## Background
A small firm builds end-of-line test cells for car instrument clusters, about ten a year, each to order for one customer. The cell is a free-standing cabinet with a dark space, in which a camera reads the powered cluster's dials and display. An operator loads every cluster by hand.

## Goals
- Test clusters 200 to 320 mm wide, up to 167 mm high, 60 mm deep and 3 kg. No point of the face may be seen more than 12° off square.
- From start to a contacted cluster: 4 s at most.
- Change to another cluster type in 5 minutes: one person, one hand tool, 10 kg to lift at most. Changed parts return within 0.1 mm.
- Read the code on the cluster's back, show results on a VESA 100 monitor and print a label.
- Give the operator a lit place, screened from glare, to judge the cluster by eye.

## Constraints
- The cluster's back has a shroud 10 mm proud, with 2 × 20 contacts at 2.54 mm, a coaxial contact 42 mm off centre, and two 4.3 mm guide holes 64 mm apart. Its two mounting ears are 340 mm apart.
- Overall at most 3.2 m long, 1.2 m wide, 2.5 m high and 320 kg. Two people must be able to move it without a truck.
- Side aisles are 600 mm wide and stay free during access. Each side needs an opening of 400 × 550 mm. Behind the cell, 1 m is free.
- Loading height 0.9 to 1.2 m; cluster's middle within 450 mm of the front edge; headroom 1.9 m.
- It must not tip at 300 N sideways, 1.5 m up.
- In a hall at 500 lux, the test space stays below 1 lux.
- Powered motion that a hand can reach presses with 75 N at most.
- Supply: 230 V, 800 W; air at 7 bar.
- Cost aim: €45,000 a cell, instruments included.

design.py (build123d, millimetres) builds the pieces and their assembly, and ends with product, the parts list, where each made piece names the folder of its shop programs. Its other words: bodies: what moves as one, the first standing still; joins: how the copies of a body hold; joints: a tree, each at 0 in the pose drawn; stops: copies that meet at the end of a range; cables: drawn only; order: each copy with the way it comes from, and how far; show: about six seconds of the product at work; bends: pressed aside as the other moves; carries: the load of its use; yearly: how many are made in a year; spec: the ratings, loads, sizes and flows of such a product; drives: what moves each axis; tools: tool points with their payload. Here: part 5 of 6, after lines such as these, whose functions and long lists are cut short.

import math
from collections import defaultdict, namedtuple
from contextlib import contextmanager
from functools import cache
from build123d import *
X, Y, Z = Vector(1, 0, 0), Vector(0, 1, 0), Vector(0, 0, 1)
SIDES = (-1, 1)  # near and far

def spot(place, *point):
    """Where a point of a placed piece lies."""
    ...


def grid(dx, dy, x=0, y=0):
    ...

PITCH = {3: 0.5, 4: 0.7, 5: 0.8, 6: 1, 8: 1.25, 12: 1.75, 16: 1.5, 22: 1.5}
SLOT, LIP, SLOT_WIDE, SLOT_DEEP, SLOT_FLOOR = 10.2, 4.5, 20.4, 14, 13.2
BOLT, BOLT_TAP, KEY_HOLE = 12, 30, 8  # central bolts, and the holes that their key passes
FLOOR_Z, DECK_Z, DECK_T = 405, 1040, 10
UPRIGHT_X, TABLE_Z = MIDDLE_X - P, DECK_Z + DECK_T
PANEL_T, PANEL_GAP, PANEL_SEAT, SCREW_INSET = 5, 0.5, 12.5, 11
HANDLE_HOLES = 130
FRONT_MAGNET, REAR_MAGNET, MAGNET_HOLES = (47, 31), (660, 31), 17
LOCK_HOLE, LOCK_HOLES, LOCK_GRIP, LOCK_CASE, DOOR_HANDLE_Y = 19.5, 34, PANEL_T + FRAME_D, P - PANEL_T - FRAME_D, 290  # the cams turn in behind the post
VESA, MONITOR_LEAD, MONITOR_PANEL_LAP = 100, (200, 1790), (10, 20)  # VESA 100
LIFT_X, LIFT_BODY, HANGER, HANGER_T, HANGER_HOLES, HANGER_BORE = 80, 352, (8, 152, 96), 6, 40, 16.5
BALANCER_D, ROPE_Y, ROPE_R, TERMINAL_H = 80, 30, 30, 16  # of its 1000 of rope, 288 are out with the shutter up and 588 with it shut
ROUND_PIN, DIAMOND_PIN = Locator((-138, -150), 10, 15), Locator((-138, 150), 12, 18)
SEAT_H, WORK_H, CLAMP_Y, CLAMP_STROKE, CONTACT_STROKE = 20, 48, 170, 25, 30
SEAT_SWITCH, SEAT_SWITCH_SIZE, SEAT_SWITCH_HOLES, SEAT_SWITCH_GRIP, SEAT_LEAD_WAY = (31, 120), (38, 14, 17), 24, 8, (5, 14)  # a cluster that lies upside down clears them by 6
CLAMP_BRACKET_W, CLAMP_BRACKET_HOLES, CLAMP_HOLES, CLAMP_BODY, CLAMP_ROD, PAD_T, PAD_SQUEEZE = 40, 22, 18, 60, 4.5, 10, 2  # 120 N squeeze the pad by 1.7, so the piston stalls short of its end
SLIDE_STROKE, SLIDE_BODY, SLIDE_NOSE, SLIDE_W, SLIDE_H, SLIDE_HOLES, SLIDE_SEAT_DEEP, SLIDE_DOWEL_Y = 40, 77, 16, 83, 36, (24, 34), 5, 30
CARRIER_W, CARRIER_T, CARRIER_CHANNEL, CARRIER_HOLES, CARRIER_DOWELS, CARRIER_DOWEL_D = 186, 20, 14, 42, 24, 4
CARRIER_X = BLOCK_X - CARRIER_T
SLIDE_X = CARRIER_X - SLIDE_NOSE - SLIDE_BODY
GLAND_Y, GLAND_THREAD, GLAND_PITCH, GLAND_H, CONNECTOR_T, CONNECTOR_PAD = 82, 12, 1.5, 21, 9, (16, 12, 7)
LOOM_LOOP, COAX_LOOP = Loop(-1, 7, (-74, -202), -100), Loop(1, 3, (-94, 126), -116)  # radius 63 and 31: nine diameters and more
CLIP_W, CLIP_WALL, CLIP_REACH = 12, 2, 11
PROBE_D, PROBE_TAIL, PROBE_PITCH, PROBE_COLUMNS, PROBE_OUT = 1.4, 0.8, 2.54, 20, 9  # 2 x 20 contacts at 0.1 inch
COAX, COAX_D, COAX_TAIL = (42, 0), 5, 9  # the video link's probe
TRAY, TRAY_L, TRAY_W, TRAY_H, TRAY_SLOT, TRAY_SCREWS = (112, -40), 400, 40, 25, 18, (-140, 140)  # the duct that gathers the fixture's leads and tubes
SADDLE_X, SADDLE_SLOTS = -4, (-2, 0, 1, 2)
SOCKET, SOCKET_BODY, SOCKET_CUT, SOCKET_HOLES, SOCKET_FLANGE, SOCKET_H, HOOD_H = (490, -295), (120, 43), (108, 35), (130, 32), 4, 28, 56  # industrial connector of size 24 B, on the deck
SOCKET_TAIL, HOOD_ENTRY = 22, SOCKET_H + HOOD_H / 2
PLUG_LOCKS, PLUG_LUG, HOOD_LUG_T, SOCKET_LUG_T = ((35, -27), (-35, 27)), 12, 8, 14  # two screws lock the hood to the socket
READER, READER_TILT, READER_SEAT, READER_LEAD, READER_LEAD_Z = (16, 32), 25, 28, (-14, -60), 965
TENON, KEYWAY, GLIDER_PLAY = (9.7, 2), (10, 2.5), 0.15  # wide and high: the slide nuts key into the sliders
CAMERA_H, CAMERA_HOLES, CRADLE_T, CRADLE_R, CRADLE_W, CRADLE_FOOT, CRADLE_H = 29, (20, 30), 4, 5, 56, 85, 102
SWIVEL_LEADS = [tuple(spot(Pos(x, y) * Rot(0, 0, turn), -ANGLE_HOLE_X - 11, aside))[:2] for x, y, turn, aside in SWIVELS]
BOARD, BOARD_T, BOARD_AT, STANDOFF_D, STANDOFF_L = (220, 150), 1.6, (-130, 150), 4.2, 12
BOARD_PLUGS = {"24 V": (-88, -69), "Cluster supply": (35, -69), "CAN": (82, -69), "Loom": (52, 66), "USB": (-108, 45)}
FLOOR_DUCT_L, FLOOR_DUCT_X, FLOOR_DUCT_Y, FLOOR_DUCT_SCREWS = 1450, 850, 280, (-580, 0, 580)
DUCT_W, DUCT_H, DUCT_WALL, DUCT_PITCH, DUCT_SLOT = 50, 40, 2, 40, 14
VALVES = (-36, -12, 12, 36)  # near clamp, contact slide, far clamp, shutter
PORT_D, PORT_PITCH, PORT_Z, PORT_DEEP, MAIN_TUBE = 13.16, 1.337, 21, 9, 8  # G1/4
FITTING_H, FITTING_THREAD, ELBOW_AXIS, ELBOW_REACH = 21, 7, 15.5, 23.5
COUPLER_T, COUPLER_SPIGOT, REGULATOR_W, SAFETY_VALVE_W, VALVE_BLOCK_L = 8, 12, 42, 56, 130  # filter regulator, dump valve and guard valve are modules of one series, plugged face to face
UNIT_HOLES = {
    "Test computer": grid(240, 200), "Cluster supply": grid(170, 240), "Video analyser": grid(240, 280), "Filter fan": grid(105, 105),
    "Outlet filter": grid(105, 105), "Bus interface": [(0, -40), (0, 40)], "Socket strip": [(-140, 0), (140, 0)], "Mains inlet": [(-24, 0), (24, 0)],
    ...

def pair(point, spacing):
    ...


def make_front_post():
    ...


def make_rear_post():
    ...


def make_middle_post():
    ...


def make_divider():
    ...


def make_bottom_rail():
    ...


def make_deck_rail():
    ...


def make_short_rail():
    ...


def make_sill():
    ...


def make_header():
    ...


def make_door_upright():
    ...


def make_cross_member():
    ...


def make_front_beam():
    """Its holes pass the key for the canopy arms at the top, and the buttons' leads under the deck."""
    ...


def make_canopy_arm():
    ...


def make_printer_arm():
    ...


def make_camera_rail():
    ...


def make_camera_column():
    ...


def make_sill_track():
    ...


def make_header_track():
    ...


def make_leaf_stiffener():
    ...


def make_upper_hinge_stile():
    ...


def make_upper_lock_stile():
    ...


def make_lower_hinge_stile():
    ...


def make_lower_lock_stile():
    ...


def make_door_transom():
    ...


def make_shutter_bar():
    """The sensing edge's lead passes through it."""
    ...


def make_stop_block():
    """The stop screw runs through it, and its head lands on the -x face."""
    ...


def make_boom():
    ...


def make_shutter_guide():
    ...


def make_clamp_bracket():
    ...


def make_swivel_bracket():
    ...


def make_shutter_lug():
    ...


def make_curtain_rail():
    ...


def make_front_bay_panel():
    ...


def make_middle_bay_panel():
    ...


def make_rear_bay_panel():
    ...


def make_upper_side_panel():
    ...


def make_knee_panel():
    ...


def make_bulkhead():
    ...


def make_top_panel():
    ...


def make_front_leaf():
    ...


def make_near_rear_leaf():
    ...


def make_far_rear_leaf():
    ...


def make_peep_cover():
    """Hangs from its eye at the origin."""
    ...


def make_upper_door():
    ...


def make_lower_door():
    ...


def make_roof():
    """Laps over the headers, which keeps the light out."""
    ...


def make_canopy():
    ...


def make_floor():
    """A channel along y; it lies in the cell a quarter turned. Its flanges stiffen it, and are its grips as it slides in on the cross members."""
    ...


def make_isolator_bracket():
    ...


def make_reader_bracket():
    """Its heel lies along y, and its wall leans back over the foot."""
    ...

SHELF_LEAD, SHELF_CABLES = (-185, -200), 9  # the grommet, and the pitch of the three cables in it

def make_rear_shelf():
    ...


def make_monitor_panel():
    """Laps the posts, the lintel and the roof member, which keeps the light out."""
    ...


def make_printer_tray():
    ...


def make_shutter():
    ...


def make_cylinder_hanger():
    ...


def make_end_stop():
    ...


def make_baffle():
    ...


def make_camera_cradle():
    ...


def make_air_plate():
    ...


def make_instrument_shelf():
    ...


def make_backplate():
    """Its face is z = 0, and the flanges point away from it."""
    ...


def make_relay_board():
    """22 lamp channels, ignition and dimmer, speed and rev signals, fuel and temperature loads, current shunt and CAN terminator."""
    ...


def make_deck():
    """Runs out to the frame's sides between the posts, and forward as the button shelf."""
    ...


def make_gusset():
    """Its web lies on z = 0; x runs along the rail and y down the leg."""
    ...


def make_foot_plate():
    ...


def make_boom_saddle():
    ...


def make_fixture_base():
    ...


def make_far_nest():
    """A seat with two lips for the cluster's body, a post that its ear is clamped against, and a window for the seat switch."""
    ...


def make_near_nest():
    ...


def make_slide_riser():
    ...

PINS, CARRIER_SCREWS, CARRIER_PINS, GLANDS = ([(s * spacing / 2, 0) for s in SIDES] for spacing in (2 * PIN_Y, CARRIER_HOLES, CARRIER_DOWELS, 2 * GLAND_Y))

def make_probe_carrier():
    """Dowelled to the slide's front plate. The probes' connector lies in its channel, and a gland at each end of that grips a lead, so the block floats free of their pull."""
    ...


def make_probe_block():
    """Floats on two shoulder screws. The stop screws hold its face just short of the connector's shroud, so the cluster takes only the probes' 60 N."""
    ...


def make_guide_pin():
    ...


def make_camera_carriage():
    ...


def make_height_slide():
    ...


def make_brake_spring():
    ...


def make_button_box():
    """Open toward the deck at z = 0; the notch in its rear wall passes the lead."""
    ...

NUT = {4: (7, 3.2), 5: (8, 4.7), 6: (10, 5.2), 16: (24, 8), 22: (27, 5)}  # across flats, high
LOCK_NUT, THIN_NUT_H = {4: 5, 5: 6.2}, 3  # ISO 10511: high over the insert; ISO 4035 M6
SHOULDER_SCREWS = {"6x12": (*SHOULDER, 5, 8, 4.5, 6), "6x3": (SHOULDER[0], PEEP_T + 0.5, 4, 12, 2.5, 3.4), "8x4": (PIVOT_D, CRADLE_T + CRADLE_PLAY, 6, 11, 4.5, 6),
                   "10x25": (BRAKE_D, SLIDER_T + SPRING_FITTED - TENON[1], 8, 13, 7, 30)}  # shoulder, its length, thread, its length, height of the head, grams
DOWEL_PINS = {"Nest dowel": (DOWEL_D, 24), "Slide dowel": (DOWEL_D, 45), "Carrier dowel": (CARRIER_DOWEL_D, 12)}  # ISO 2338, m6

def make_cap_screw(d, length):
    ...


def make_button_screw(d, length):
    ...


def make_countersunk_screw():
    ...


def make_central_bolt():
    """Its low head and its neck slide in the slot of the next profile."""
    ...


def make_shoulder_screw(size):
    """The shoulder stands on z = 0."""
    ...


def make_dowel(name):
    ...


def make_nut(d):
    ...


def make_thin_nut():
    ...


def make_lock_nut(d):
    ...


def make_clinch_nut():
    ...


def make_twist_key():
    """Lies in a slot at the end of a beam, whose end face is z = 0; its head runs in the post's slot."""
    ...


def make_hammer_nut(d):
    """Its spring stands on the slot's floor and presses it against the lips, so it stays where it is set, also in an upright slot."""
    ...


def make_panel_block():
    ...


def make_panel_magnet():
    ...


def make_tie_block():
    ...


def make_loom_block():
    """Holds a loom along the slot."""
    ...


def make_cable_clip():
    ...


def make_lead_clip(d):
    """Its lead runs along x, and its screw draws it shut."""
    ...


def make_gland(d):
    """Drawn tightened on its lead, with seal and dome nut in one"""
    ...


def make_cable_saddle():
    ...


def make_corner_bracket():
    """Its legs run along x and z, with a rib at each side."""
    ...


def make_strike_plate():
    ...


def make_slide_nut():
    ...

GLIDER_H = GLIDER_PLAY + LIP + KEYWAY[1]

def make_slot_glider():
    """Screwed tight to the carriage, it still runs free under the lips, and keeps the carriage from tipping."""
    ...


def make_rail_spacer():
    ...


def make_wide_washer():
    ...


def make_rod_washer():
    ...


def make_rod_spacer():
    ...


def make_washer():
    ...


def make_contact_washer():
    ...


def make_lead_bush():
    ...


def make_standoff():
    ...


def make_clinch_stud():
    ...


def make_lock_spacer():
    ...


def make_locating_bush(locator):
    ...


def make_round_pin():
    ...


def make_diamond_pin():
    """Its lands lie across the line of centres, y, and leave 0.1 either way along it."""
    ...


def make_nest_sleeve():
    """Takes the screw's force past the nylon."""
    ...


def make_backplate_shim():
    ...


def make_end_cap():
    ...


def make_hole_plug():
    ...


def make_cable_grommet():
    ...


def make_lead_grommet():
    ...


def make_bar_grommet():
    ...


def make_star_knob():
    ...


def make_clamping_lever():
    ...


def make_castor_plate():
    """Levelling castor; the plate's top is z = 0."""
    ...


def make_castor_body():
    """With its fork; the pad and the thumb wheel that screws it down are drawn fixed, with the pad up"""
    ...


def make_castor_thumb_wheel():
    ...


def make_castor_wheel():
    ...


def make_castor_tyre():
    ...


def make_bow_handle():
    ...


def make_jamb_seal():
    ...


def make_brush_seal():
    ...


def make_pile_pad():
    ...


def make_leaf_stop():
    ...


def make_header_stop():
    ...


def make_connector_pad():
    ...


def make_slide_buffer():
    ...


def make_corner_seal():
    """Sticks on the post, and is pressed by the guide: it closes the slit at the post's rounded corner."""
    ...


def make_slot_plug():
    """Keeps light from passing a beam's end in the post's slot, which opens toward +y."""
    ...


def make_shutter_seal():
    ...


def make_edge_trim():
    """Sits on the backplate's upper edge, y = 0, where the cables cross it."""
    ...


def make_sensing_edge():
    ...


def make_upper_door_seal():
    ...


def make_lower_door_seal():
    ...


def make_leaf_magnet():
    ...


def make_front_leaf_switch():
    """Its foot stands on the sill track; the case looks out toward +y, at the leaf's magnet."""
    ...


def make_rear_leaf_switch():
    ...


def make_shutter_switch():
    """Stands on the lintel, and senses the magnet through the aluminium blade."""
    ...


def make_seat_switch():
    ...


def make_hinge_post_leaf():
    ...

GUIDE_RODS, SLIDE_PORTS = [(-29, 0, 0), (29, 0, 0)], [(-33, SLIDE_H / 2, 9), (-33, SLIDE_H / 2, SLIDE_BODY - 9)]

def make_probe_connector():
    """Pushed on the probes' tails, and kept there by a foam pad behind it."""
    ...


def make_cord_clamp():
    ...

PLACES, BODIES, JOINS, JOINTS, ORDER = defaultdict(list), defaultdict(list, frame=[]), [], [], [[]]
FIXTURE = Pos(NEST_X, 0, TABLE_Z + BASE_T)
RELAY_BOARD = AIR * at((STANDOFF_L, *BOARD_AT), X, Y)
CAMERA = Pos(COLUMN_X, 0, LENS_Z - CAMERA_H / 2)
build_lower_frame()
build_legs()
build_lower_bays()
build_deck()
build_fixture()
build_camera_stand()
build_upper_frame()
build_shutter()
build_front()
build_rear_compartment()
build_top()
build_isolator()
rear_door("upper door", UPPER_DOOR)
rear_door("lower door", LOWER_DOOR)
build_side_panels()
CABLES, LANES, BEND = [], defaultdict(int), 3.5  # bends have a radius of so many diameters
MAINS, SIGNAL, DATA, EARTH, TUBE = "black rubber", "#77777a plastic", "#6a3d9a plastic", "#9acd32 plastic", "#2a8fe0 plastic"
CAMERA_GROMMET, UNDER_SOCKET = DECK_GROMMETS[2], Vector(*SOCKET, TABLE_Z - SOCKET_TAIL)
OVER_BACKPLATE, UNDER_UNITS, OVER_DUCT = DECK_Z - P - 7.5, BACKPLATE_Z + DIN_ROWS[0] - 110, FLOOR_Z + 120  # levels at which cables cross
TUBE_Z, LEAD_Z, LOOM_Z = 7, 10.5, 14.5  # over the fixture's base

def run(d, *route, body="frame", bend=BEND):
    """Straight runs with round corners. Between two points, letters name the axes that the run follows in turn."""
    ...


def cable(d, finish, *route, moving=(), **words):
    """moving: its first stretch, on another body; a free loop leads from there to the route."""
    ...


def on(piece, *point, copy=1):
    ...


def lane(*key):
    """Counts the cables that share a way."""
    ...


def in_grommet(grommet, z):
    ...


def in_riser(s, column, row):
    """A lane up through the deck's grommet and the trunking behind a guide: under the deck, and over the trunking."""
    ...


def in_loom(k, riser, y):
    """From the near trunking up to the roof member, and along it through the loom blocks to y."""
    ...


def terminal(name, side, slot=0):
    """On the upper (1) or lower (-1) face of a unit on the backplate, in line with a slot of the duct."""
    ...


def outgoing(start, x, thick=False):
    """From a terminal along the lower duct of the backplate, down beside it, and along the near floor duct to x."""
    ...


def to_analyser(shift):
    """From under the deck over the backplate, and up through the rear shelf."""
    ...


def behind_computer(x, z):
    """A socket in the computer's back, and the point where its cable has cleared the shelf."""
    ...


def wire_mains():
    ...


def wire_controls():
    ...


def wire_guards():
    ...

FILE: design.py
def wire_test_gear():
    supply, power, can = (spot(RELAY_BOARD, BOARD_PLUGS[plug][0], -BOARD[1] / 2, BOARD_T + 4) for plug in ("24 V", "Cluster supply", "CAN"))
    usb, loom = spot(RELAY_BOARD, -BOARD[0] / 2, BOARD_PLUGS["USB"][1], BOARD_T + 4), spot(RELAY_BOARD, *BOARD_PLUGS["Loom"], BOARD_T + 4)
    low = supply.Z - 35
    cable(5, SIGNAL, *outgoing(terminal("Contactor", 1), 670), "zy", (670, supply.Y, OVER_DUCT), "zx", (supply.X, supply.Y, low), supply)
    for d, finish, start, end, y in ((7, SIGNAL, on("Cluster supply", -80, 150, 40), power, 160), (5, DATA, on("Bus interface", -15, 49, 15), can, 145)):
        cable(d, finish, start, "yx", (end.X, y, start.Z), "zy", (end.X, end.Y, low), end)
    start = behind_computer(-145, 90)
    cable(4, DATA, *start, (700, start[1].Y, start[1].Z), "zyx", usb)
    cable(4, DATA, *behind_computer(135, 60), "zy", on("Bus interface", 15, 49, 15))
    cable(4, DATA, *behind_computer(-30, 90), "zy", on("Cluster supply", 40, 150, 60))
    cable(5, DATA, *behind_computer(80, 90), "zyx", *to_analyser(0))
    cable(6, DATA, UNDER_SOCKET - X * 14, "zyx", *to_analyser(-SHELF_CABLES))
    cable(8, SIGNAL, loom, "yz", (loom.X, 60, 940), "yz", (loom.X, UNDER_SOCKET.Y, UNDER_SOCKET.Z))
    cable(6, DATA, *outgoing(terminal("Network switch", -1), 1295), "zyx", on("Test computer", 150, -60, 75))
    back, rise = spot(CAMERA, 30, 0, CAMERA_H / 2), in_grommet(CAMERA_GROMMET, 600)
    start, _, corner, down, end = outgoing(terminal("Network switch", -1), rise.X)
    slack = (1180, -150, TABLE_Z + 30), "xy", (1080, rise.Y, TABLE_Z + 30)  # a loose loop, for the camera's whole travel
    cable(6, DATA, *slack, "xz", rise, end, down, corner, "yz", start, moving=run(6, back, "xy", back + Vector(25, -60, 0), body="camera tilt"))


def wire_sensors():
    end = UNDER_SOCKET - X * 46
    cable(7, SIGNAL, *outgoing(terminal("Signal terminals", -1), end.X, thick=True), (end.X, end.Y, 600), end)
    for copy, (column, k) in enumerate(((4, 2), (0, 3)), 1):
        end, riser = on("Shutter reed switch", 0, 0, 4, copy=copy), in_riser(-1, column, 1)
        loom = in_loom(k, riser, -82 + 3 * copy)
        cable(2.5, SIGNAL, *outgoing(terminal("Signal terminals", -1), riser[0].X), *loom, "xz", (end.X + 8 + 4 * copy, loom[-1].Y, end.Z), "yx", end)
    for copy, (s, (x, y)) in enumerate(zip(SIDES, SWIVEL_LEADS), 1):
        end = on("Light bar", 16 * s, 40, 11, copy=copy)
        cable(4, SIGNAL, *outgoing(terminal("Signal terminals", -1, -1), x), (x, -FLOOR_DUCT_Y, 850), (x, y, 1000), (x, y, end.Z), end)
    route, end = outgoing(terminal("Network switch", -1), 170), on("Barcode reader", 0, -25, 11)
    cable(5, DATA, *route, (route[-1].X, route[-1].Y, READER_LEAD_Z), "yx", (*READER_LEAD, READER_LEAD_Z), (*READER_LEAD, end.Z), end - Y * 25, end)


def on_base(*point):
    return spot(FIXTURE, *point)


def to_plug(kind, y):
    """Through a slot into the fixture's duct, along it, and up into the plug's gland, where the lines lie in rings round the loom."""
    k = lane("plug", kind)
    x, z, radius, turn = {"loom": (125, LOOM_Z, 0, 0), "coax": (100, LOOM_Z, 10, -40), "seat": (111 + 5 * k, LOOM_Z, 10, -80 - 40 * k),
                          "tube": (106 + 4.2 * k, TUBE_Z, 6, 60 * k), "lead": (99 + 2.8 * k, LEAD_Z, 10, 40 * k)}[kind]
    gland = on("Fixture plug", -SOCKET_BODY[0] / 2 - 8, radius * math.cos(math.radians(turn)), HOOD_ENTRY + radius * math.sin(math.radians(turn)))
    return on_base(x, y, z), on_base(x, TRAY[1] - TRAY_L / 2 - 12, z), (on_base(x, 0, 0).X, gland.Y, gland.Z), gland


def wire_fixture():
    """All its leads and tubes lie low on the base, under the cluster, and end in the one plug."""
    def down(start, y, z):
        return start.X, y, on_base(0, 0, z).Z

    def roll(loop):
        """Out of the gland and round the U to the clip. All of the U hangs free; its apex, which moves by half the stroke, is drawn on the base"""
        start, end = on_base(loop.bend_x, loop.side * GLAND_Y, WORK_H), on_base(loop.bend_x, loop.clip[1], loop.d / 2 + CLIP_WALL)
        apex = (start + end) / 2 - X * (end - start).length / 2
        return end, [*run(loop.d, on_base(CARRIER_X, loop.side * GLAND_Y, WORK_H), start, body="contact slide"), ["frame", list(apex), list((end - start).normalized())]]

    # The loom's sheath ends in its gland; its loose cores, drawn as one strand, go on along the carrier's channel
    tails, coax = on("Probe connector", -PROBE_COLUMNS * PROBE_PITCH / 2 - 2, 0, -CONNECTOR_T / 2), on("Coax probe", COAX_D / 2, 0, -COAX_TAIL / 2)
    cable(3, SIGNAL, tails, "yx", on("Loom gland", 0, 0, 0), body="contact slide")
    end, loop = roll(LOOM_LOOP)
    cable(LOOM_LOOP.d, SIGNAL, end, end + X * 150, on_base(TRAY[0] - TRAY_W, LOOM_LOOP.clip[1], LOOM_Z), *to_plug("loom", LOOM_LOOP.clip[1]), moving=loop)
    end, loop = roll(COAX_LOOP)
    in_carrier, (x, y) = run(COAX_LOOP.d, coax, "yx", on("Coax gland", 0, 0, 0), body="contact slide")[:-1], COAX_LOOP.clip
    cable(COAX_LOOP.d, DATA, end, end + X * (x + CLIP_W - COAX_LOOP.bend_x), on_base(x + 22, y - 14, LOOM_Z), on_base(SADDLE_X - 20, DUCT_PITCH, LOOM_Z), *to_plug("coax", DUCT_PITCH), moving=in_carrier + loop)
    for k, s in enumerate(SIDES):
        for end, shift in enumerate((-2.2, 2.2), 2 * k + 1):
            port, reed, y = on("Flow restrictor", 18, 0, 9, copy=end), on("Clamp reed switch", 0, 0, 4, copy=end), s * (2 * DUCT_PITCH + shift)
            cable(4, TUBE, port, "yz", down(port, s * (CLAMP_Y - 35), TUBE_Z), "yx", *to_plug("tube", y))
            cable(2.5, SIGNAL, reed, reed + Z * 10, "yz", down(reed, s * (CLAMP_Y - 28), LEAD_Z), "yx", *to_plug("lead", y))
        cable(4, SIGNAL, on("Seat switch", SEAT_SWITCH_SIZE[0] / 2, 0, 5, copy=k + 1), *to_plug("seat", s * SEAT_SWITCH[1]))
        port, reed, past = on("Flow restrictor", 18, 0, 9, copy=5 + k), on("Contact reed switch", 0, 0, 4, copy=k + 1), SLIDE_X + SLIDE_BODY + 20
        cable(4, TUBE, port, "yz", down(port, -74 + 2 * s, TUBE_Z), on_base(past - 3 * s, -74 + 2 * s, TUBE_Z), on_base(-30 - 3 * s, 2.2 * s, TUBE_Z), *to_plug("tube", 2.2 * s))
        cable(2.5, SIGNAL, reed, reed + Z * 10, "yz", down(reed, 48 - 2 * s, LEAD_Z), on_base(past - 2 * s, 48 - 2 * s, LEAD_Z), on_base(-35 - 2 * s, -2 * s, LEAD_Z), *to_plug("lead", -2 * s))


def lay_tubes():
    inlet, (supply, guarded) = on("Air inlet", 0, 0, 22), (on("Push-in elbow", ELBOW_REACH, 0, ELBOW_AXIS, copy=k) for k in (1, 2))
    cable(MAIN_TUBE, TUBE, inlet, inlet + Z * 70, "yz", supply, bend=5)
    cable(MAIN_TUBE, TUBE, guarded, "zx", on("Push-in fitting", 0, 0, FITTING_H), bend=5)
    cable(4, TUBE, on("Dump valve", -12, 0, 42), on("Dump valve", -12, 0, 72), (end := on("Pressure switch", 0, 0, 35)) - Y * 37, end)
    cable(4, TUBE, on("Dump valve", 12, 0, 42), "yzx", on("Valve block", -82, 25, 62), "yx", on("Valve block", -65, 25, 12))  # pilot air, and the shutter's feed
    cable(4, TUBE, on("Valve block", 65, 10, 16), "xz", on("Shutter regulator", 0, -16, 16))
    cable(4, TUBE, on("Shutter regulator", 16, 0, 16), on("Shutter regulator", 32, 0, 16), "zx", on("Relief valve", 16, 0, 16))
    cable(4, TUBE, on("Relief valve", -16, 0, 16), on("Valve block", 65, -20, 16))
    for k, valve in enumerate(VALVES):
        for port in (0, 1):
            start, level = on("Valve block", valve + 10 * port - 5, -45, 12), FLOOR_Z + 220 - 5 * (2 * k + port)
            out = start, "zy", (start.X, -60, level)
            if valve != VALVES[-1]:
                end = UNDER_SOCKET + Vector(20 + 10 * k, 12 * port - 6)
                cable(4, TUBE, *out, (end.X, end.Y, level), end)
                continue
            end, loom = on("Flow restrictor", 18, 0, 9, copy=7 + port), in_loom(5 - 4 * port, in_riser(-1, 2 + port, 1), -70 + 6 * port)
            cable(4, TUBE, *out, "yx", (loom[0].X, loom[0].Y, level), *loom[1:], "xzy", end)


def hang_shutter():
    rope = [["shutter", list(on("Rope terminal", 0, 0, TERMINAL_H)), list(Z)], ["frame", list(on("Shutter balancer", -ROPE_R, 0, 76)), list(Z)]]
    CABLES.append({"d": 1.5, "finish": "stainless steel", "through": rope})


wire_mains()
wire_controls()
wire_guards()
wire_test_gear()
wire_sensors()
wire_fixture()
lay_tubes()
hang_shutter()


# ---------------------------------------------------------------- what each piece is

def made(material, finish, *names):
    return {name: {"folder": name.lower().replace(" ", "_"), "material": material, "finish": finish} for name in names}


def bought(name, material, finish, grams, *threads, **words):
    return {"bought": name, "material": material, "finish": finish, "grams": grams, **({"threads": list(threads)} if threads else {}), **words}


def thread(d, start, end, male=False, pitch=None):
    return {"male": male, "d": d, "pitch": pitch or PITCH[d], "from": list(start), "to": list(end)}


def taps(d, points, depth, z=0):
    return [thread(d, (x, y, z), (x, y, z + depth)) for x, y, *_ in points]


def stud(d, length):
    return thread(d, (0, 0, 0), (0, 0, -length), True)


def ports(points, y):
    return [thread(5, (x, y, z), (x, y - 4.5, z)) for x, z in points]


def port_thread(x):
    return thread(PORT_D, (x, 0, PORT_Z), (x - math.copysign(PORT_DEEP, x), 0, PORT_Z), pitch=PORT_PITCH)


def case(piece, name, finish, grams, material="ABS", *threads):
    return {piece: bought(name, material, finish, grams, *taps(5, UNIT_HOLES[piece], 12), *threads)}


BLACK, GREY, DARK, BLACK_PAINT, BLACK_ANODISED = "#141414 plastic", "#b4b4b0 plastic", "#3c3c3e plastic", "black paint", "#18181a anodised aluminium"
CASTOR, HINGE, LOCK = "levelling castor, wheel 50 x 25, plate 73 x 73, 82 high, 250 kg", "hinge 60 x 70 for slot 10 and panel", "cam lock, keyed alike, barrel for a door of 25, screw-on case, cam 43"
LIFT_UNIT, CLAMP_UNIT = "round air cylinder 16 x 300 with two reed switches 24 V, 121 N at 6 bar", "compact air cylinder 16 x 25 with two reed switches 24 V, 121 N at 6 bar"
SLIDE_UNIT, STOP_UNIT = "guided air cylinder 20 x 40 with two reed switches 24 V, 188 N at 6 bar", "emergency stop button 22 mm, short body, 33 mm head, twist release, 2 NC"
TOWER, PLUG = "stack light 66 mm on a pole, red, yellow, green, LED 24 V 5 W", "modular connector 24 B, screw-locked: 50 contacts 4 A, 12 contacts 10 A, 1 coax, 6 air ways"
RISER, FIXTURE_DUCT = "trunking 30 x 40 with clip-on lid, 670 long", "slotted wiring duct 40 x 25 with clip-on lid, 400 long"
FASTENERS = {"Button": "ISO7380", "Cap": "ISO4762", "Countersunk": "ISO10642"}
PORT_STUD = thread(PORT_D, (0, 0, 0), (0, 0, -FITTING_THREAD), True, PORT_PITCH)

PIECES = {
    **made("aluminium 6063-T6", "aluminium", "Front post", "Rear post", "Middle post", "Divider", "Bottom rail", "Deck rail", "Short rail", "Sill", "Header", "Door upright", "Cross member",
           "Front beam", "Canopy arm", "Printer arm", "Camera rail", "Camera column", "Sill track", "Header track", "Boom", "Shutter lug",
           "Upper hinge stile", "Upper lock stile", "Lower hinge stile", "Lower lock stile", "Door transom"),
    **made("aluminium 6063-T6", BLACK_ANODISED, "Clamp bracket", "Swivel bracket", "Leaf stiffener", "Shutter bar"),
    **made("aluminium 6061-T6", "aluminium", "Gusset", "Foot plate", "Boom saddle", "Curtain rail", "Fixture base", "Slide riser", "Probe carrier", "Stop block"),
    **made("aluminium 6061-T6", BLACK_ANODISED, "Deck", "Camera carriage", "Height slide"),
    **made("aluminium 5052-H32", "aluminium", "Floor", "Rear shelf", "Printer tray", "Cylinder hanger", "End stop", "Air plate", "Instrument shelf", "Isolator bracket"),
    **made("aluminium 5052-H32", BLACK_PAINT, "Monitor panel", "Baffle", "Reader bracket"),
    **made("aluminium 5052-H32", BLACK_ANODISED, "Shutter", "Camera cradle"),
    **made("galvanised steel DX51D", "zinc steel", "Backplate"),
    **made("PVC", BLACK, "Front bay panel", "Middle bay panel", "Rear bay panel", "Upper side panel", "Knee panel", "Bulkhead", "Top panel", "Front leaf", "Near rear leaf", "Far rear leaf",
           "Peep cover", "Upper door", "Lower door", "Roof", "Canopy"),
    **made("acetal (POM)", BLACK, "Shutter guide"),
    **made("phenolic laminate", "#7a4a22 plastic", "Probe block"),
    **made("PA12", DARK, "Near nest", "Far nest", "Button box"),
    **made("stainless steel 303", "stainless steel", "Guide pin"),
    **made("stainless steel 304", "stainless steel", "Brake spring"),
    **made("FR4", "green", "Relay board"),
    **{name: {"bought": f"{FASTENERS[name.split()[0]]} {name.split()[-1]}", "finish": "blackened steel"} for name in PLACES if name.split()[0] in FASTENERS and " screw " in name},
    **{f"Nut M{d}": {"bought": f"ISO4032 M{d}"} for d in (5, 6)},
    **{f"Lock nut M{d}": {"bought": f"ISO10511 M{d}"} for d in LOCK_NUT},
    "Clinch nut": {"bought": "CLINCH M5"},
    "Washer": {"bought": "ISO7089 M5"},
    "Cylinder nut": {"bought": "ISO4035 M16x1.5"},
    **{name: {"bought": f"ISO2338 {d}x{length}"} for name, (d, length) in DOWEL_PINS.items()},
    "Standoff": {"bought": "STANDOFF M3x12"},
    "Clinch stud": {"bought": "STUD M4x12"},
    "Lock spacer": bought("steel spacer 8 x 5.3 x 18", "mild steel", "zinc steel", 4),
    "Thin nut M6": {"bought": "ISO4035 M6"},
    "Rod washer": bought("wide steel washer 6.6 x 22 x 2", "mild steel", "zinc steel", 5.4),
    "Rod spacer": bought("steel spacer 8 x 6.2 x 4.5", "mild steel", "zinc steel", 0.7),
    **{f"{kind} gland": bought(f"cable gland M12 x 1.5, cable {fits}, nylon", "PA6", GREY, 4, thread(GLAND_THREAD, (0, 0, 0), (0, 0, CARRIER_CHANNEL - CARRIER_T), True, GLAND_PITCH))
       for kind, fits in (("Loom", "3.5 to 7"), ("Coax", "2 to 5"))},
    "Loom clip": bought("rubber-lined P-clip 7, M5", "mild steel", "zinc steel", 5),
    "Coax clip": bought("rubber-lined P-clip 3, M5", "mild steel", "zinc steel", 4),
    "Connector pad": bought("self-adhesive foam pad 16 x 12 x 7", "foam", "black rubber", 0.2),
    "Module coupler": bought("coupler for air service modules, with two O-ring spigots, 10 bar", "aluminium", "aluminium", 20),
    "Push-in fitting": bought("push-in pneumatic fitting G1/4, 8 mm tube, straight, 10 bar", "brass", "nickel", 23, PORT_STUD),
    "Push-in elbow": bought("push-in elbow G1/4, 8 mm tube, swivelling, 10 bar", "brass", "nickel", 25, PORT_STUD),
    **{f"Hammer nut M{d}": bought(f"spring-loaded hammer nut for profile 45, slot 10, M{d}, steel", "mild steel", "zinc steel", 7, thread(d, (0, 0, 2.5), (0, 0, -6))) for d in (5, 8)},
    **{f"Shoulder screw {size}": bought(f"shoulder screw {size}, M{d}, 12.9, with locking patch", "steel", "blackened steel", grams, stud(d, length)) for size, (_, _, d, length, _, grams) in SHOULDER_SCREWS.items()},
    "Central bolt": bought("central bolt M12 with low head, for slot 10", "steel", "zinc steel", 30, thread(BOLT, (0, 0, -LIP - 0.5), (0, 0, 2 - BOLT_TAP), True)),
    "Twist key": bought("anti-twist key for profile 45, slot 10, steel", "mild steel", "zinc steel", 19),
    "Tie block": bought("quarter-turn cable holder for slot 10", "PA6", BLACK, 4),
    "Loom block": bought("quarter-turn loom holder for slot 10, bore 16", "PA6", BLACK, 6),
    "Cable clip": bought("self-adhesive stand-off cable clip 3", "PA6", BLACK, 0.4),
    "Cable saddle": bought("self-adhesive wire saddle 16 x 17", "PA6", BLACK, 1),
    "Corner bracket": bought("die-cast corner bracket 42 x 42 x 24 for slot 10, M8", "aluminium", "aluminium", 38),
    "Backplate shim": bought("slotted shim 28 x 28 x 1.5 for M8", "mild steel", "zinc steel", 7),
    "Slot glider": bought("glider with tenon for slot 10, M8, acetal", "acetal (POM)", BLACK, 4, thread(8, (0, 0, GLIDER_H), (0, 0, -7.5))),
    "Slide buffer": bought("self-adhesive rubber buffer 44 x 7 x 5", "rubber EPDM", "black rubber", 2),
    "Nest sleeve": bought("flanged steel compression limiter 8 x 5.5 x 20", "mild steel", "zinc steel", 5),
    "Edge trim": bought("self-adhesive edge trim for 2 mm sheet", "PVC", BLACK, 17),
    "Slide nut": bought("sliding block with tenon for slot 10, M8, steel", "mild steel", "zinc steel", 22, thread(8, (0, 0, LIP + TENON[1]), (0, 0, -7.5))),
    "Button nut": bought("panel nut M22 x 1.5", "PA6", BLACK, 2, thread(22, (0, 0, 0), (0, 0, NUT[22][1]))),
    "Panel block": bought("quarter-turn panel block for slot 10, with steel M5 nut", "PA6-GF30", BLACK, 14, thread(5, (0, PANEL_SEAT, SCREW_INSET), (0, PANEL_SEAT - 12, SCREW_INSET))),
    "Panel magnet": bought("quarter-turn catch with ferrite magnet for slot 10, 4 kg", "ferrite magnet in PA6", BLACK, 22),
    "Strike plate": bought("self-adhesive steel strike plate 30 x 16", "mild steel", "zinc steel", 4),
    "Wide washer": bought("wide steel washer 6.4 x 18 x 1.6", "mild steel", "blackened steel", 2.8),
    "Contact washer": bought("serrated earthing washer 5.3 x 14", "spring steel", "zinc steel", 1),
    "Lead bush": bought("cable bush for hole 8", "PA6", BLACK, 1),
    "Probe connector": bought("socket connector 2 x 20, pitch 2.54, on the fixture's loom", "PBT", BLACK, 7),
    **case("Cord clamp", "cord clamp and strain relief for two 8 mm cables", BLACK, 45, "PA6"),
    "Rail spacer": bought("aluminium spacer 8 x 4.5 x 5", "aluminium", "aluminium", 0.5),
    "Locating bush": bought("drill bush DIN 179 10 x 15 x 12, hardened", "steel", "steel", 9),
    "Diamond pin bush": bought("drill bush DIN 179 12 x 18 x 12, hardened", "steel", "steel", 13),
    "Round pin": bought("ball-nosed locating pin 10, shank 8 s6, hardened and ground", "steel", "steel", 8),
    "Diamond pin": bought("ball-nosed diamond locating pin 12, lands 2, shank 8 s6, hardened and ground", "steel", "steel", 7),
    "End cap": bought("end cap 45 x 45 for profile", "PA6", GREY, 8),
    "Hole plug": bought("hole plug 6.5", "PA6", BLACK, 0.3),
    "Cable grommet": bought("light-tight brush grommet for hole 38", "rubber EPDM", "black rubber", 8),
    "Bar grommet": bought("rubber grommet for hole 6 and cable 3", "rubber EPDM", "black rubber", 0.3),
    "Lead grommet": bought("light-tight brush grommet for hole 20", "rubber EPDM", "black rubber", 3),
    "Star knob": bought("star knob 32, M6 stud, DIN 6336", "PA6", BLACK, 14, stud(6, 20)),
    "Clamping lever": bought("die-cast clamping lever, 63 long, 43 high, stud M8 x 25", "zinc", BLACK_PAINT, 75, stud(8, 25)),
    "Castor plate": bought(CASTOR, "steel", "zinc steel", 380),
    "Castor body": bought(CASTOR, "aluminium", "aluminium", 610),
    "Castor thumb wheel": bought(CASTOR, "PA6", DARK, 10),
    "Castor wheel": bought(CASTOR, "PA6", GREY, 40),
    "Castor tyre": bought(CASTOR, "PA6", BLACK, 25),
    "Bow handle": bought("bow handle, 130 centres, M6, aluminium", "aluminium", "aluminium", 125, *taps(6, pair((0, 0), HANDLE_HOLES), 12)),
    "Jamb seal": bought("self-adhesive pile strip 8 x 4.5", "felt", BLACK, 6),
    "Brush seal": bought("self-adhesive brush seal 10 x 18.5", "felt", BLACK, 25),
    "Leaf stop": bought("self-adhesive rubber track stop 20 x 6 x 8", "rubber EPDM", "black rubber", 1.5),
    "Header stop": bought("self-adhesive rubber track stop 20 x 6 x 21", "rubber EPDM", "black rubber", 3),
    "Pile pad": bought("self-adhesive pile pad 20 x 20 x 14.5", "felt", BLACK, 1),
    "Corner seal": bought("self-adhesive foam seal 15 x 10, 300 long", "foam", "black rubber", 3),
    "Slot plug": bought("self-adhesive foam filler for slot 10, 30 long", "foam", "black rubber", 1),
    "Shutter seal": bought("self-adhesive pile strip 12 x 6.5", "felt", BLACK, 9),
    "Sensing edge": bought("safety sensing edge 10 x 25 with soft sealing lip, 24 V", "rubber EPDM", "black rubber", 130),
    "Upper door seal": bought("self-adhesive foam seal 10 x 10, upper door", "foam", "black rubber", 30),
    "Lower door seal": bought("self-adhesive foam seal 10 x 10, lower door", "foam", "black rubber", 26),
    "Leaf magnet": bought("coded magnet for safety switch", "PA6-GF30", DARK, 14, *taps(4, pair((0, 0), MAGNET_HOLES), 10)),
    "Shutter magnet": bought("coded magnet for safety switch, long range", "PA6-GF30", DARK, 16, *taps(4, pair((0, 0), MAGNET_HOLES), 10)),
    "Shutter switch": bought("coded safety switch 24 V, 2 NC, 15 mm range", "PA6-GF30", DARK, 65),
    "Seat switch": bought("plunger switch 24 V, 1 N, 2 mm travel, with a moulded two-core cable", "PA6-GF30", DARK, 16),
    "Front leaf switch": bought("coded safety switch 24 V, 2 NC, upright case with foot", "PA6-GF30", DARK, 70),
    "Rear leaf switch": bought("coded safety switch 24 V, 2 NC, flat case", "PA6-GF30", DARK, 45),
    "Hinge post leaf": bought(HINGE, "stainless steel", "stainless steel", 55),
    "Hinge door leaf": bought(HINGE, "stainless steel", "stainless steel", 45),
    "Lock case": bought(LOCK, "zinc", "chrome", 140, *taps(5, pair((0, 0), LOCK_HOLES), -13)),
    "Lock cam": bought(LOCK, "steel", "zinc steel", 70),
    "Pivot joint": bought("locking pivot joint 45 x 45 for profile, with tenons for slot 10", "zinc", "aluminium", 400),
    **case("Shutter balancer", "spring balancer, 15 to 25 N over 1000 mm of rope, set to 22 N", BLACK, 450),
    "Rope terminal": bought("swaged stud M4 for 1.5 mm wire rope", "stainless steel", "stainless steel", 4, stud(4, 12)),
    "Shutter cylinder": bought(LIFT_UNIT, "stainless steel 304 and aluminium", "aluminium", 190, stud(16, 17), *ports([(0, 7), (0, LIFT_BODY - 7)], 10)),
    "Shutter rod": bought(LIFT_UNIT, "stainless steel", "chrome", 90, thread(6, (0, 0, LIFT_BODY + 22), (0, 0, LIFT_BODY + 40), True)),
    "Clamp cylinder": bought(CLAMP_UNIT, "aluminium", "aluminium", 97, *taps(4, grid(CLAMP_HOLES, CLAMP_HOLES), 10), *ports([(0, 6), (0, CLAMP_BODY - 6)], 14.5)),
    "Clamp rod": bought(CLAMP_UNIT, "stainless steel", "chrome", 20, *taps(4, [(0, 0)], -10, CLAMP_BODY + CLAMP_ROD)),
    "Clamp pad": bought("rubber buffer 15 x 10, M4 stud", "rubber NR", "black rubber", 4, stud(4, 8)),
    "Contact cylinder": bought(SLIDE_UNIT, "aluminium", "aluminium", 490, *ports([(x, z) for x, _, z in SLIDE_PORTS], SLIDE_H / 2)),
    "Contact rod": bought(SLIDE_UNIT, "steel", "chrome", 320, *taps(5, CARRIER_SCREWS, -9.5, SLIDE_BODY + SLIDE_NOSE)),
    "Flow restrictor": bought("flow restrictor elbow M5, acting both ways, 4 mm tube, 10 bar", "brass", "#2a6fb8 plastic", 4, stud(5, 4)),
    **{f"{kind} reed switch": bought(name, "PA6", BLACK, 2) for kind, name in (("Clamp", CLAMP_UNIT), ("Contact", SLIDE_UNIT), ("Shutter", LIFT_UNIT))},
    "Spring probe": bought("spring test probe in a socket for hole 1.4, gilt, 5 A", "brass", "gold", 0.2),
    "Coax probe": bought("coaxial spring probe in a socket for hole 5, gilt, 50 ohm, 6 GHz", "brass", "gold", 3),
    "Instrument cluster": bought("instrument cluster under test, 12 V", "ABS", DARK, 1500, prop=True),
    **case("Test computer", "industrial PC 230 V 150 W with frame grabber", DARK, 6000, "steel"),
    **case("Cluster supply", "programmable power supply 230 V, 0 to 20 V 10 A, remote sensing", GREY, 5000, "steel"),
    **case("Video analyser", "video analyser and pattern generator 230 V 60 W", GREY, 4000, "steel"),
    **case("Bus interface", "CAN and LIN interface, USB 5 V", "#2a6fb8 plastic", 150),
    **case("Socket strip", "socket strip, 5 ways, 230 V 13 A", GREY, 450),
    "Mains plug": bought("moulded mains plug 230 V 13 A with earth", "PVC", BLACK, 40),
    **case("Filter fan", "filter fan 120, 24 V 5 W", BLACK, 300),
    **case("Outlet filter", "outlet filter 120", GREY, 110),
    **case("Mains inlet", "locking mains inlet 230 V 16 A", "#2a6fb8 plastic", 50),
    **case("Air inlet", "flanged air coupling for 8 mm tube, 10 bar", "brass", 90, "brass"),
    **case("Filter regulator", "modular filter regulator G1/4 with gauge, set to 6.5 bar", GREY, 320, "ABS", port_thread(-REGULATOR_W / 2)),
    **case("Dump valve", "modular two-channel soft-start dump valve with spool switches and two 4 mm push-in outlets, 24 V 2 x 2 W", GREY, 520),
    **case("Guard valve", "modular two-channel vent valve G1/4 with spool switches, 24 V 2 x 2 W", GREY, 480, "ABS", port_thread(SAFETY_VALVE_W / 2)),
    **case("Pressure switch", "pressure switch 24 V with 4 mm push-in port, set to 6 bar", DARK, 60),
    **case("Valve block", "valve block G1/4 with 4 mm push-in ports, a pilot feed, three 5/2 solenoid valves and an exhaust-centre 5/3 with a feed of its own, 24 V 1 W", "aluminium", 800, "aluminium",
           port_thread(-VALVE_BLOCK_L / 2)),
    **case("Shutter regulator", "tamper-proof relieving regulator with gauge and 4 mm push-in ports, set to 2.4 bar", GREY, 130),
    **case("Relief valve", "sealed relief valve in line, 4 mm push-in ports, opens at 2.6 bar", "brass", 110, "brass"),
    "Fixture socket": bought(f"{PLUG}, bulkhead socket", "aluminium", GREY, 300, *taps(5, PLUG_LOCKS, -SOCKET_LUG_T, SOCKET_H)),
    "Fixture plug": bought(f"{PLUG}, hooded plug", "aluminium", GREY, 380),
    **case("Isolator", "isolator switch 230 V 20 A, 2 poles, with extension shaft", GREY, 190),
    **case("Earth bar", "protective earth terminal bar, 3 ways, tinned brass", "nickel", 90, "brass"),
    "Isolator handle": bought("lockable door-coupling handle for isolator, 22 mm, interlocks the door at on", "PA6", "red plastic", 50, stud(22, 19)),
    **case("Light bar", "dimmable LED bar 250, 24 V 6 W", "white plastic", 260, "aluminium"),
    **case("Barcode reader", "fixed barcode reader, data and power over Ethernet 4 W", "yellow plastic", 170),
    **case("Label printer", "desktop label printer 230 V 50 W", BLACK, 1600),
    **case("Stack light foot", TOWER, "#555555 plastic", 160),
    **{f"{colour.title()} tier": bought(TOWER, "PC", finish, 70) for colour, finish in (("green", "#18e010 plastic"), ("yellow", "#ffee00 plastic"), ("red", "#f00808 plastic"))},
    "Stack light cap": bought(TOWER, "PC", "#555555 plastic", 15),
    "Camera": bought("colour camera, 20 megapixels, C-mount, power over Ethernet 4 W", "aluminium", "#2a6fb8 plastic", 130, *taps(3, grid(*CAMERA_HOLES[::-1]), 6),
                     thread(25.4, (-30, 0, CAMERA_H / 2), (-24, 0, CAMERA_H / 2), pitch=0.794)),
    "Lens": bought("lens 35 mm, C-mount, lockable focus and iris", "aluminium", BLACK_PAINT, 150, thread(25.4, (0, 0, 0), (0, 0, -4), True, 0.794)),
    "Monitor": bought("touch monitor 21.5 inch, VESA 100, 230 V 25 W", "ABS", BLACK, 3600, *taps(4, grid(VESA, VESA), 10)),
    "Canopy lamp": bought("LED downlight 220 with spring clips, 24 V 12 W", "PC", "white plastic", 450),
    "Start button": bought("touch button 60, yellow, 22 mm, 24 V", "PC", "#f0f030 plastic", 50, stud(22, 26)),
    "Reset button": bought("flush push button 22 mm, blue, short body, 24 V, 1 NO", "PA6", "#1f4fd0 plastic", 20, stud(22, 20)),
    "Stop button": bought(STOP_UNIT, "PA6", GREY, 45, stud(22, 30)),
    "Stop mushroom": bought(STOP_UNIT, "PA6", "red plastic", 10),
    "Legend ring": bought("yellow legend ring 60 for stop button", "PC", "yellow plastic", 2),
    "DIN rail": bought("mounting rail 35 x 7.5, EN 60715", "mild steel", "zinc steel", 190),
    "Plate duct": bought("slotted wiring duct 50 x 40, 560 long", "PVC", GREY, 170),
    "Floor duct": bought("slotted wiring duct 50 x 40, 1450 long", "PVC", GREY, 440),
    "Riser trunking": bought(RISER, "PVC", BLACK, 190),
    "Riser lid": bought(RISER, "PVC", BLACK, 60),
    "Fixture duct": bought(FIXTURE_DUCT, "PVC", BLACK, 70),
    "Fixture duct lid": bought(FIXTURE_DUCT, "PVC", BLACK, 45),
    "Earth tag": bought("ring terminal M5 for 2.5 mm2 earth wire", "copper", "brass", 2),
    **{piece: bought(name, "PC", finish, grams) for piece, name, finish, grams in (
        ("Mains filter", "mains filter 230 V 10 A for 35 mm rail", "aluminium", 350), ("Breaker", "residual current breaker 230 V 10 A, 2 poles, for 35 mm rail", "white plastic", 300),
        ("Contactor", "safety contactor 12 A with mirror contact, coil 24 V, for 35 mm rail", GREY, 400), ("Control supply", "power supply 230 V to 24 V 10 A for 35 mm rail", "aluminium", 1000),
        ("Mains terminals", "terminal row 230 V 24 A with earth terminals, for 35 mm rail", GREY, 220), ("Controller", "PLC 24 V, 24 inputs, 16 outputs 0.5 A, for 35 mm rail", DARK, 550),
        ("Safety relay", "configurable safety relay 24 V, 16 inputs with edge monitoring and monitored reset, 6 safe outputs 0.5 A, for 35 mm rail", "yellow plastic", 300), ("Network switch", "Ethernet switch 24 V, 5 powered ports, for 35 mm rail", DARK, 250),
        ("Signal terminals", "terminal row 24 V 10 A with fuses, for 35 mm rail", GREY, 260))},
}

if __name__ == "__main__":
    assembly = Compound(children=[
        *[place * make_front_post() for place in PLACES["Front post"]],  # Front post
        *[place * make_rear_post() for place in PLACES["Rear post"]],  # Rear post
        *[place * make_middle_post() for place in PLACES["Middle post"]],  # Middle post
        *[place * make_divider() for place in PLACES["Divider"]],  # Divider
        *[place * make_bottom_rail() for place in PLACES["Bottom rail"]],  # Bottom rail
        *[place * make_deck_rail() for place in PLACES["Deck rail"]],  # Deck rail
        *[place * make_short_rail() for place in PLACES["Short rail"]],  # Short rail
        *[place * make_sill() for place in PLACES["Sill"]],  # Sill
        *[place * make_header() for place in PLACES["Header"]],  # Header
        *[place * make_door_upright() for place in PLACES["Door upright"]],  # Door upright
        *[place * make_cross_member() for place in PLACES["Cross member"]],  # Cross member
        *[place * make_front_beam() for place in PLACES["Front beam"]],  # Front beam
        *[place * make_canopy_arm() for place in PLACES["Canopy arm"]],  # Canopy arm
        *[place * make_printer_arm() for place in PLACES["Printer arm"]],  # Printer arm
        *[place * make_camera_rail() for place in PLACES["Camera rail"]],  # Camera rail
        *[place * make_camera_column() for place in PLACES["Camera column"]],  # Camera column
        *[place * make_sill_track() for place in PLACES["Sill track"]],  # Sill track
        *[place * make_header_track() for place in PLACES["Header track"]],  # Header track
        *[place * make_boom() for place in PLACES["Boom"]],  # Boom
        *[place * make_shutter_lug() for place in PLACES["Shutter lug"]],  # Shutter lug
        *[place * make_clamp_bracket() for place in PLACES["Clamp bracket"]],  # Clamp bracket
        *[place * make_swivel_bracket() for place in PLACES["Swivel bracket"]],  # Swivel bracket
        *[place * make_leaf_stiffener() for place in PLACES["Leaf stiffener"]],  # Leaf stiffener
        *[place * make_upper_hinge_stile() for place in PLACES["Upper hinge stile"]],  # Upper hinge stile
        *[place * make_upper_lock_stile() for place in PLACES["Upper lock stile"]],  # Upper lock stile
        *[place * make_lower_hinge_stile() for place in PLACES["Lower hinge stile"]],  # Lower hinge stile
        *[place * make_lower_lock_stile() for place in PLACES["Lower lock stile"]],  # Lower lock stile
        *[place * make_door_transom() for place in PLACES["Door transom"]],  # Door transom
        *[place * make_shutter_bar() for place in PLACES["Shutter bar"]],  # Shutter bar
        *[place * make_stop_block() for place in PLACES["Stop block"]],  # Stop block
        *[place * make_gusset() for place in PLACES["Gusset"]],  # Gusset
        *[place * make_foot_plate() for place in PLACES["Foot plate"]],  # Foot plate
        *[place * make_boom_saddle() for place in PLACES["Boom saddle"]],  # Boom saddle
        *[place * make_curtain_rail() for place in PLACES["Curtain rail"]],  # Curtain rail
        *[place * make_fixture_base() for place in PLACES["Fixture base"]],  # Fixture base
        *[place * make_slide_riser() for place in PLACES["Slide riser"]],  # Slide riser
        *[place * make_probe_carrier() for place in PLACES["Probe carrier"]],  # Probe carrier
        *[place * make_deck() for place in PLACES["Deck"]],  # Deck
        *[place * make_camera_carriage() for place in PLACES["Camera carriage"]],  # Camera carriage
        *[place * make_height_slide() for place in PLACES["Height slide"]],  # Height slide
        *[place * make_floor() for place in PLACES["Floor"]],  # Floor
        *[place * make_rear_shelf() for place in PLACES["Rear shelf"]],  # Rear shelf
        *[place * make_printer_tray() for place in PLACES["Printer tray"]],  # Printer tray
        *[place * make_cylinder_hanger() for place in PLACES["Cylinder hanger"]],  # Cylinder hanger
        *[place * make_end_stop() for place in PLACES["End stop"]],  # End stop
        *[place * make_air_plate() for place in PLACES["Air plate"]],  # Air plate
        *[place * make_instrument_shelf() for place in PLACES["Instrument shelf"]],  # Instrument shelf
        *[place * make_isolator_bracket() for place in PLACES["Isolator bracket"]],  # Isolator bracket
        *[place * make_reader_bracket() for place in PLACES["Reader bracket"]],  # Reader bracket

        *[place * make_monitor_panel() for place in PLACES["Monitor panel"]],  # Monitor panel
        *[place * make_baffle() for place in PLACES["Baffle"]],  # Baffle
        *[place * make_shutter() for place in PLACES["Shutter"]],  # Shutter
        *[place * make_camera_cradle() for place in PLACES["Camera cradle"]],  # Camera cradle
        *[place * make_backplate() for place in PLACES["Backplate"]],  # Backplate
        *[place * make_front_bay_panel() for place in PLACES["Front bay panel"]],  # Front bay panel
        *[place * make_middle_bay_panel() for place in PLACES["Middle bay panel"]],  # Middle bay panel
        *[place * make_rear_bay_panel() for place in PLACES["Rear bay panel"]],  # Rear bay panel
        *[place * make_upper_side_panel() for place in PLACES["Upper side panel"]],  # Upper side panel
        *[place * make_knee_panel() for place in PLACES["Knee panel"]],  # Knee panel
        *[place * make_bulkhead() for place in PLACES["Bulkhead"]],  # Bulkhead
        *[place * make_top_panel() for place in PLACES["Top panel"]],  # Top panel
        *[place * make_front_leaf() for place in PLACES["Front leaf"]],  # Front leaf
        *[place * make_near_rear_leaf() for place in PLACES["Near rear leaf"]],  # Near rear leaf
        *[place * make_far_rear_leaf() for place in PLACES["Far rear leaf"]],  # Far rear leaf
        *[place * make_peep_cover() for place in PLACES["Peep cover"]],  # Peep cover
        *[place * make_upper_door() for place in PLACES["Upper door"]],  # Upper door
        *[place * make_lower_door() for place in PLACES["Lower door"]],  # Lower door
        *[place * make_roof() for place in PLACES["Roof"]],  # Roof
        *[place * make_canopy() for place in PLACES["Canopy"]],  # Canopy
        *[place * make_shutter_guide() for place in PLACES["Shutter guide"]],  # Shutter guide
        *[place * make_probe_block() for place in PLACES["Probe block"]],  # Probe block
        *[place * make_near_nest() for place in PLACES["Near nest"]],  # Near nest
        *[place * make_far_nest() for place in PLACES["Far nest"]],  # Far nest
        *[place * make_button_box() for place in PLACES["Button box"]],  # Button box
        *[place * make_guide_pin() for place in PLACES["Guide pin"]],  # Guide pin
        *[place * make_brake_spring() for place in PLACES["Brake spring"]],  # Brake spring
        *[place * make_relay_board() for place in PLACES["Relay board"]],  # Relay board
        *[place * make_cap_screw(12, 30) for place in PLACES["Cap screw M12x30"]],  # Cap screw M12x30
        *[place * make_button_screw(6, 20) for place in PLACES["Button screw M6x20"]],  # Button screw M6x20
        *[place * make_button_screw(8, 20) for place in PLACES["Button screw M8x20"]],  # Button screw M8x20
        *[place * make_button_screw(5, 12) for place in PLACES["Button screw M5x12"]],  # Button screw M5x12
        *[place * make_button_screw(3, 8) for place in PLACES["Button screw M3x8"]],  # Button screw M3x8
        *[place * make_button_screw(5, 8) for place in PLACES["Button screw M5x8"]],  # Button screw M5x8
        *[place * make_countersunk_screw() for place in PLACES["Countersunk screw M8x20"]],  # Countersunk screw M8x20
        *[place * make_button_screw(5, 20) for place in PLACES["Button screw M5x20"]],  # Button screw M5x20
        *[place * make_button_screw(5, 16) for place in PLACES["Button screw M5x16"]],  # Button screw M5x16
        *[place * make_button_screw(6, 16) for place in PLACES["Button screw M6x16"]],  # Button screw M6x16
        *[place * make_button_screw(6, 12) for place in PLACES["Button screw M6x12"]],  # Button screw M6x12
        *[place * make_cap_screw(5, 20) for place in PLACES["Cap screw M5x20"]],  # Cap screw M5x20
        *[place * make_cap_screw(5, 30) for place in PLACES["Cap screw M5x30"]],  # Cap screw M5x30
        *[place * make_cap_screw(4, 14) for place in PLACES["Cap screw M4x14"]],  # Cap screw M4x14
        *[place * make_cap_screw(5, 16) for place in PLACES["Cap screw M5x16"]],  # Cap screw M5x16
        *[place * make_cap_screw(8, 40) for place in PLACES["Cap screw M8x40"]],  # Cap screw M8x40
        *[place * make_button_screw(4, 12) for place in PLACES["Button screw M4x12"]],  # Button screw M4x12
        *[place * make_button_screw(8, 16) for place in PLACES["Button screw M8x16"]],  # Button screw M8x16
        *[place * make_cap_screw(8, 20) for place in PLACES["Cap screw M8x20"]],  # Cap screw M8x20
        *[place * make_button_screw(4, 18) for place in PLACES["Button screw M4x18"]],  # Button screw M4x18
        *[place * make_cap_screw(5, 25) for place in PLACES["Cap screw M5x25"]],  # Cap screw M5x25
        *[place * make_cap_screw(4, 12) for place in PLACES["Cap screw M4x12"]],  # Cap screw M4x12
        *[place * make_cap_screw(5, 70) for place in PLACES["Cap screw M5x70"]],  # Cap screw M5x70
        *[place * make_cap_screw(6, 16) for place in PLACES["Cap screw M6x16"]],  # Cap screw M6x16
        *[place * make_button_screw(4, 8) for place in PLACES["Button screw M4x8"]],  # Button screw M4x8
        *[place * make_button_screw(5, 50) for place in PLACES["Button screw M5x50"]],  # Button screw M5x50
        *[place * make_button_screw(8, 25) for place in PLACES["Button screw M8x25"]],  # Button screw M8x25
        *[place * make_button_screw(5, 35) for place in PLACES["Button screw M5x35"]],  # Button screw M5x35
        *[place * make_cap_screw(6, 80) for place in PLACES["Cap screw M6x80"]],  # Cap screw M6x80
        *[place * make_nut(5) for place in PLACES["Nut M5"]],  # Nut M5
        *[place * make_nut(6) for place in PLACES["Nut M6"]],  # Nut M6
        *[place * make_thin_nut() for place in PLACES["Thin nut M6"]],  # Thin nut M6
        *[place * make_lock_nut(4) for place in PLACES["Lock nut M4"]],  # Lock nut M4
        *[place * make_lock_nut(5) for place in PLACES["Lock nut M5"]],  # Lock nut M5
        *[place * make_clinch_nut() for place in PLACES["Clinch nut"]],  # Clinch nut
        *[place * make_washer() for place in PLACES["Washer"]],  # Washer
        *[place * make_nut(16) for place in PLACES["Cylinder nut"]],  # Cylinder nut
        *[place * make_round_pin() for place in PLACES["Round pin"]],  # Round pin
        *[place * make_dowel("Nest dowel") for place in PLACES["Nest dowel"]],  # Nest dowel
        *[place * make_dowel("Slide dowel") for place in PLACES["Slide dowel"]],  # Slide dowel
        *[place * make_dowel("Carrier dowel") for place in PLACES["Carrier dowel"]],  # Carrier dowel
        *[place * make_standoff() for place in PLACES["Standoff"]],  # Standoff
        *[place * make_clinch_stud() for place in PLACES["Clinch stud"]],  # Clinch stud
        *[place * make_lock_spacer() for place in PLACES["Lock spacer"]],  # Lock spacer
        *[place * make_rod_washer() for place in PLACES["Rod washer"]],  # Rod washer
        *[place * make_rod_spacer() for place in PLACES["Rod spacer"]],  # Rod spacer
        *[place * make_hammer_nut(5) for place in PLACES["Hammer nut M5"]],  # Hammer nut M5
        *[place * make_hammer_nut(8) for place in PLACES["Hammer nut M8"]],  # Hammer nut M8
        *[place * make_shoulder_screw("6x12") for place in PLACES["Shoulder screw 6x12"]],  # Shoulder screw 6x12
        *[place * make_shoulder_screw("6x3") for place in PLACES["Shoulder screw 6x3"]],  # Shoulder screw 6x3
        *[place * make_shoulder_screw("8x4") for place in PLACES["Shoulder screw 8x4"]],  # Shoulder screw 8x4
        *[place * make_shoulder_screw("10x25") for place in PLACES["Shoulder screw 10x25"]],  # Shoulder screw 10x25
        *[place * make_central_bolt() for place in PLACES["Central bolt"]],  # Central bolt
        *[place * make_twist_key() for place in PLACES["Twist key"]],  # Twist key
        *[place * make_tie_block() for place in PLACES["Tie block"]],  # Tie block
        *[place * make_loom_block() for place in PLACES["Loom block"]],  # Loom block
        *[place * make_cable_clip() for place in PLACES["Cable clip"]],  # Cable clip
        *[place * make_cable_saddle() for place in PLACES["Cable saddle"]],  # Cable saddle
        *[place * make_gland(LOOM_LOOP.d) for place in PLACES["Loom gland"]],  # Loom gland
        *[place * make_gland(COAX_LOOP.d) for place in PLACES["Coax gland"]],  # Coax gland
        *[place * make_lead_clip(LOOM_LOOP.d) for place in PLACES["Loom clip"]],  # Loom clip
        *[place * make_lead_clip(COAX_LOOP.d) for place in PLACES["Coax clip"]],  # Coax clip
        *[place * make_connector_pad() for place in PLACES["Connector pad"]],  # Connector pad
        *[place * make_corner_bracket() for place in PLACES["Corner bracket"]],  # Corner bracket
        *[place * make_backplate_shim() for place in PLACES["Backplate shim"]],  # Backplate shim
        *[place * make_slot_glider() for place in PLACES["Slot glider"]],  # Slot glider
        *[place * make_slide_buffer() for place in PLACES["Slide buffer"]],  # Slide buffer
        *[place * make_nest_sleeve() for place in PLACES["Nest sleeve"]],  # Nest sleeve
        *[place * make_edge_trim() for place in PLACES["Edge trim"]],  # Edge trim
        *[place * make_slide_nut() for place in PLACES["Slide nut"]],  # Slide nut
        *[place * make_nut(22) for place in PLACES["Button nut"]],  # Button nut
        *[place * make_panel_block() for place in PLACES["Panel block"]],  # Panel block
        *[place * make_panel_magnet() for place in PLACES["Panel magnet"]],  # Panel magnet
        *[place * make_strike_plate() for place in PLACES["Strike plate"]],  # Strike plate
        *[place * make_wide_washer() for place in PLACES["Wide washer"]],  # Wide washer
        *[place * make_contact_washer() for place in PLACES["Contact washer"]],  # Contact washer
        *[place * make_lead_bush() for place in PLACES["Lead bush"]],  # Lead bush
        *[place * make_probe_connector() for place in PLACES["Probe connector"]],  # Probe connector
        *[place * make_cord_clamp() for place in PLACES["Cord clamp"]],  # Cord clamp
        *[place * make_rail_spacer() for place in PLACES["Rail spacer"]],  # Rail spacer
        *[place * make_locating_bush(ROUND_PIN) for place in PLACES["Locating bush"]],  # Locating bush
        *[place * make_locating_bush(DIAMOND_PIN) for place in PLACES["Diamond pin bush"]],  # Diamond pin bush
        *[place * make_diamond_pin() for place in PLACES["Diamond pin"]],  # Diamond pin
        *[place * make_end_cap() for place in PLACES["End cap"]],  # End cap
        *[place * make_hole_plug() for place in PLACES["Hole plug"]],  # Hole plug
        *[place * make_cable_grommet() for place in PLACES["Cable grommet"]],  # Cable grommet
        *[place * make_lead_grommet() for place in PLACES["Lead grommet"]],  # Lead grommet
        *[place * make_bar_grommet() for place in PLACES["Bar grommet"]],  # Bar grommet
        *[place * make_star_knob() for place in PLACES["Star knob"]],  # Star knob
        *[place * make_clamping_lever() for place in PLACES["Clamping lever"]],  # Clamping lever
        *[place * make_castor_plate() for place in PLACES["Castor plate"]],  # Castor plate
        *[place * make_castor_body() for place in PLACES["Castor body"]],  # Castor body
        *[place * make_castor_thumb_wheel() for place in PLACES["Castor thumb wheel"]],  # Castor thumb wheel
        *[place * make_castor_wheel() for place in PLACES["Castor wheel"]],  # Castor wheel
        *[place * make_castor_tyre() for place in PLACES["Castor tyre"]],  # Castor tyre
        *[place * make_bow_handle() for place in PLACES["Bow handle"]],  # Bow handle
        *[place * make_jamb_seal() for place in PLACES["Jamb seal"]],  # Jamb seal
        *[place * make_brush_seal() for place in PLACES["Brush seal"]],  # Brush seal
        *[place * make_leaf_stop() for place in PLACES["Leaf stop"]],  # Leaf stop
        *[place * make_header_stop() for place in PLACES["Header stop"]],  # Header stop
        *[place * make_pile_pad() for place in PLACES["Pile pad"]],  # Pile pad
        *[place * make_corner_seal() for place in PLACES["Corner seal"]],  # Corner seal
        *[place * make_slot_plug() for place in PLACES["Slot plug"]],  # Slot plug
        *[place * make_shutter_seal() for place in PLACES["Shutter seal"]],  # Shutter seal
        *[place * make_sensing_edge() for place in PLACES["Sensing edge"]],  # Sensing edge
        *[place * make_upper_door_seal() for place in PLACES["Upper door seal"]],  # Upper door seal
        *[place * make_lower_door_seal() for place in PLACES["Lower door seal"]],  # Lower door seal
        *[place * make_leaf_magnet() for place in PLACES["Leaf magnet"]],  # Leaf magnet
        *[place * make_leaf_magnet() for place in PLACES["Shutter magnet"]],  # Shutter magnet
        *[place * make_shutter_switch() for place in PLACES["Shutter switch"]],  # Shutter switch
        *[place * make_seat_switch() for place in PLACES["Seat switch"]],  # Seat switch
        *[place * make_front_leaf_switch() for place in PLACES["Front leaf switch"]],  # Front leaf switch
        *[place * make_rear_leaf_switch() for place in PLACES["Rear leaf switch"]],  # Rear leaf switch
        *[place * make_hinge_post_leaf() for place in PLACES["Hinge post leaf"]],  # Hinge post leaf
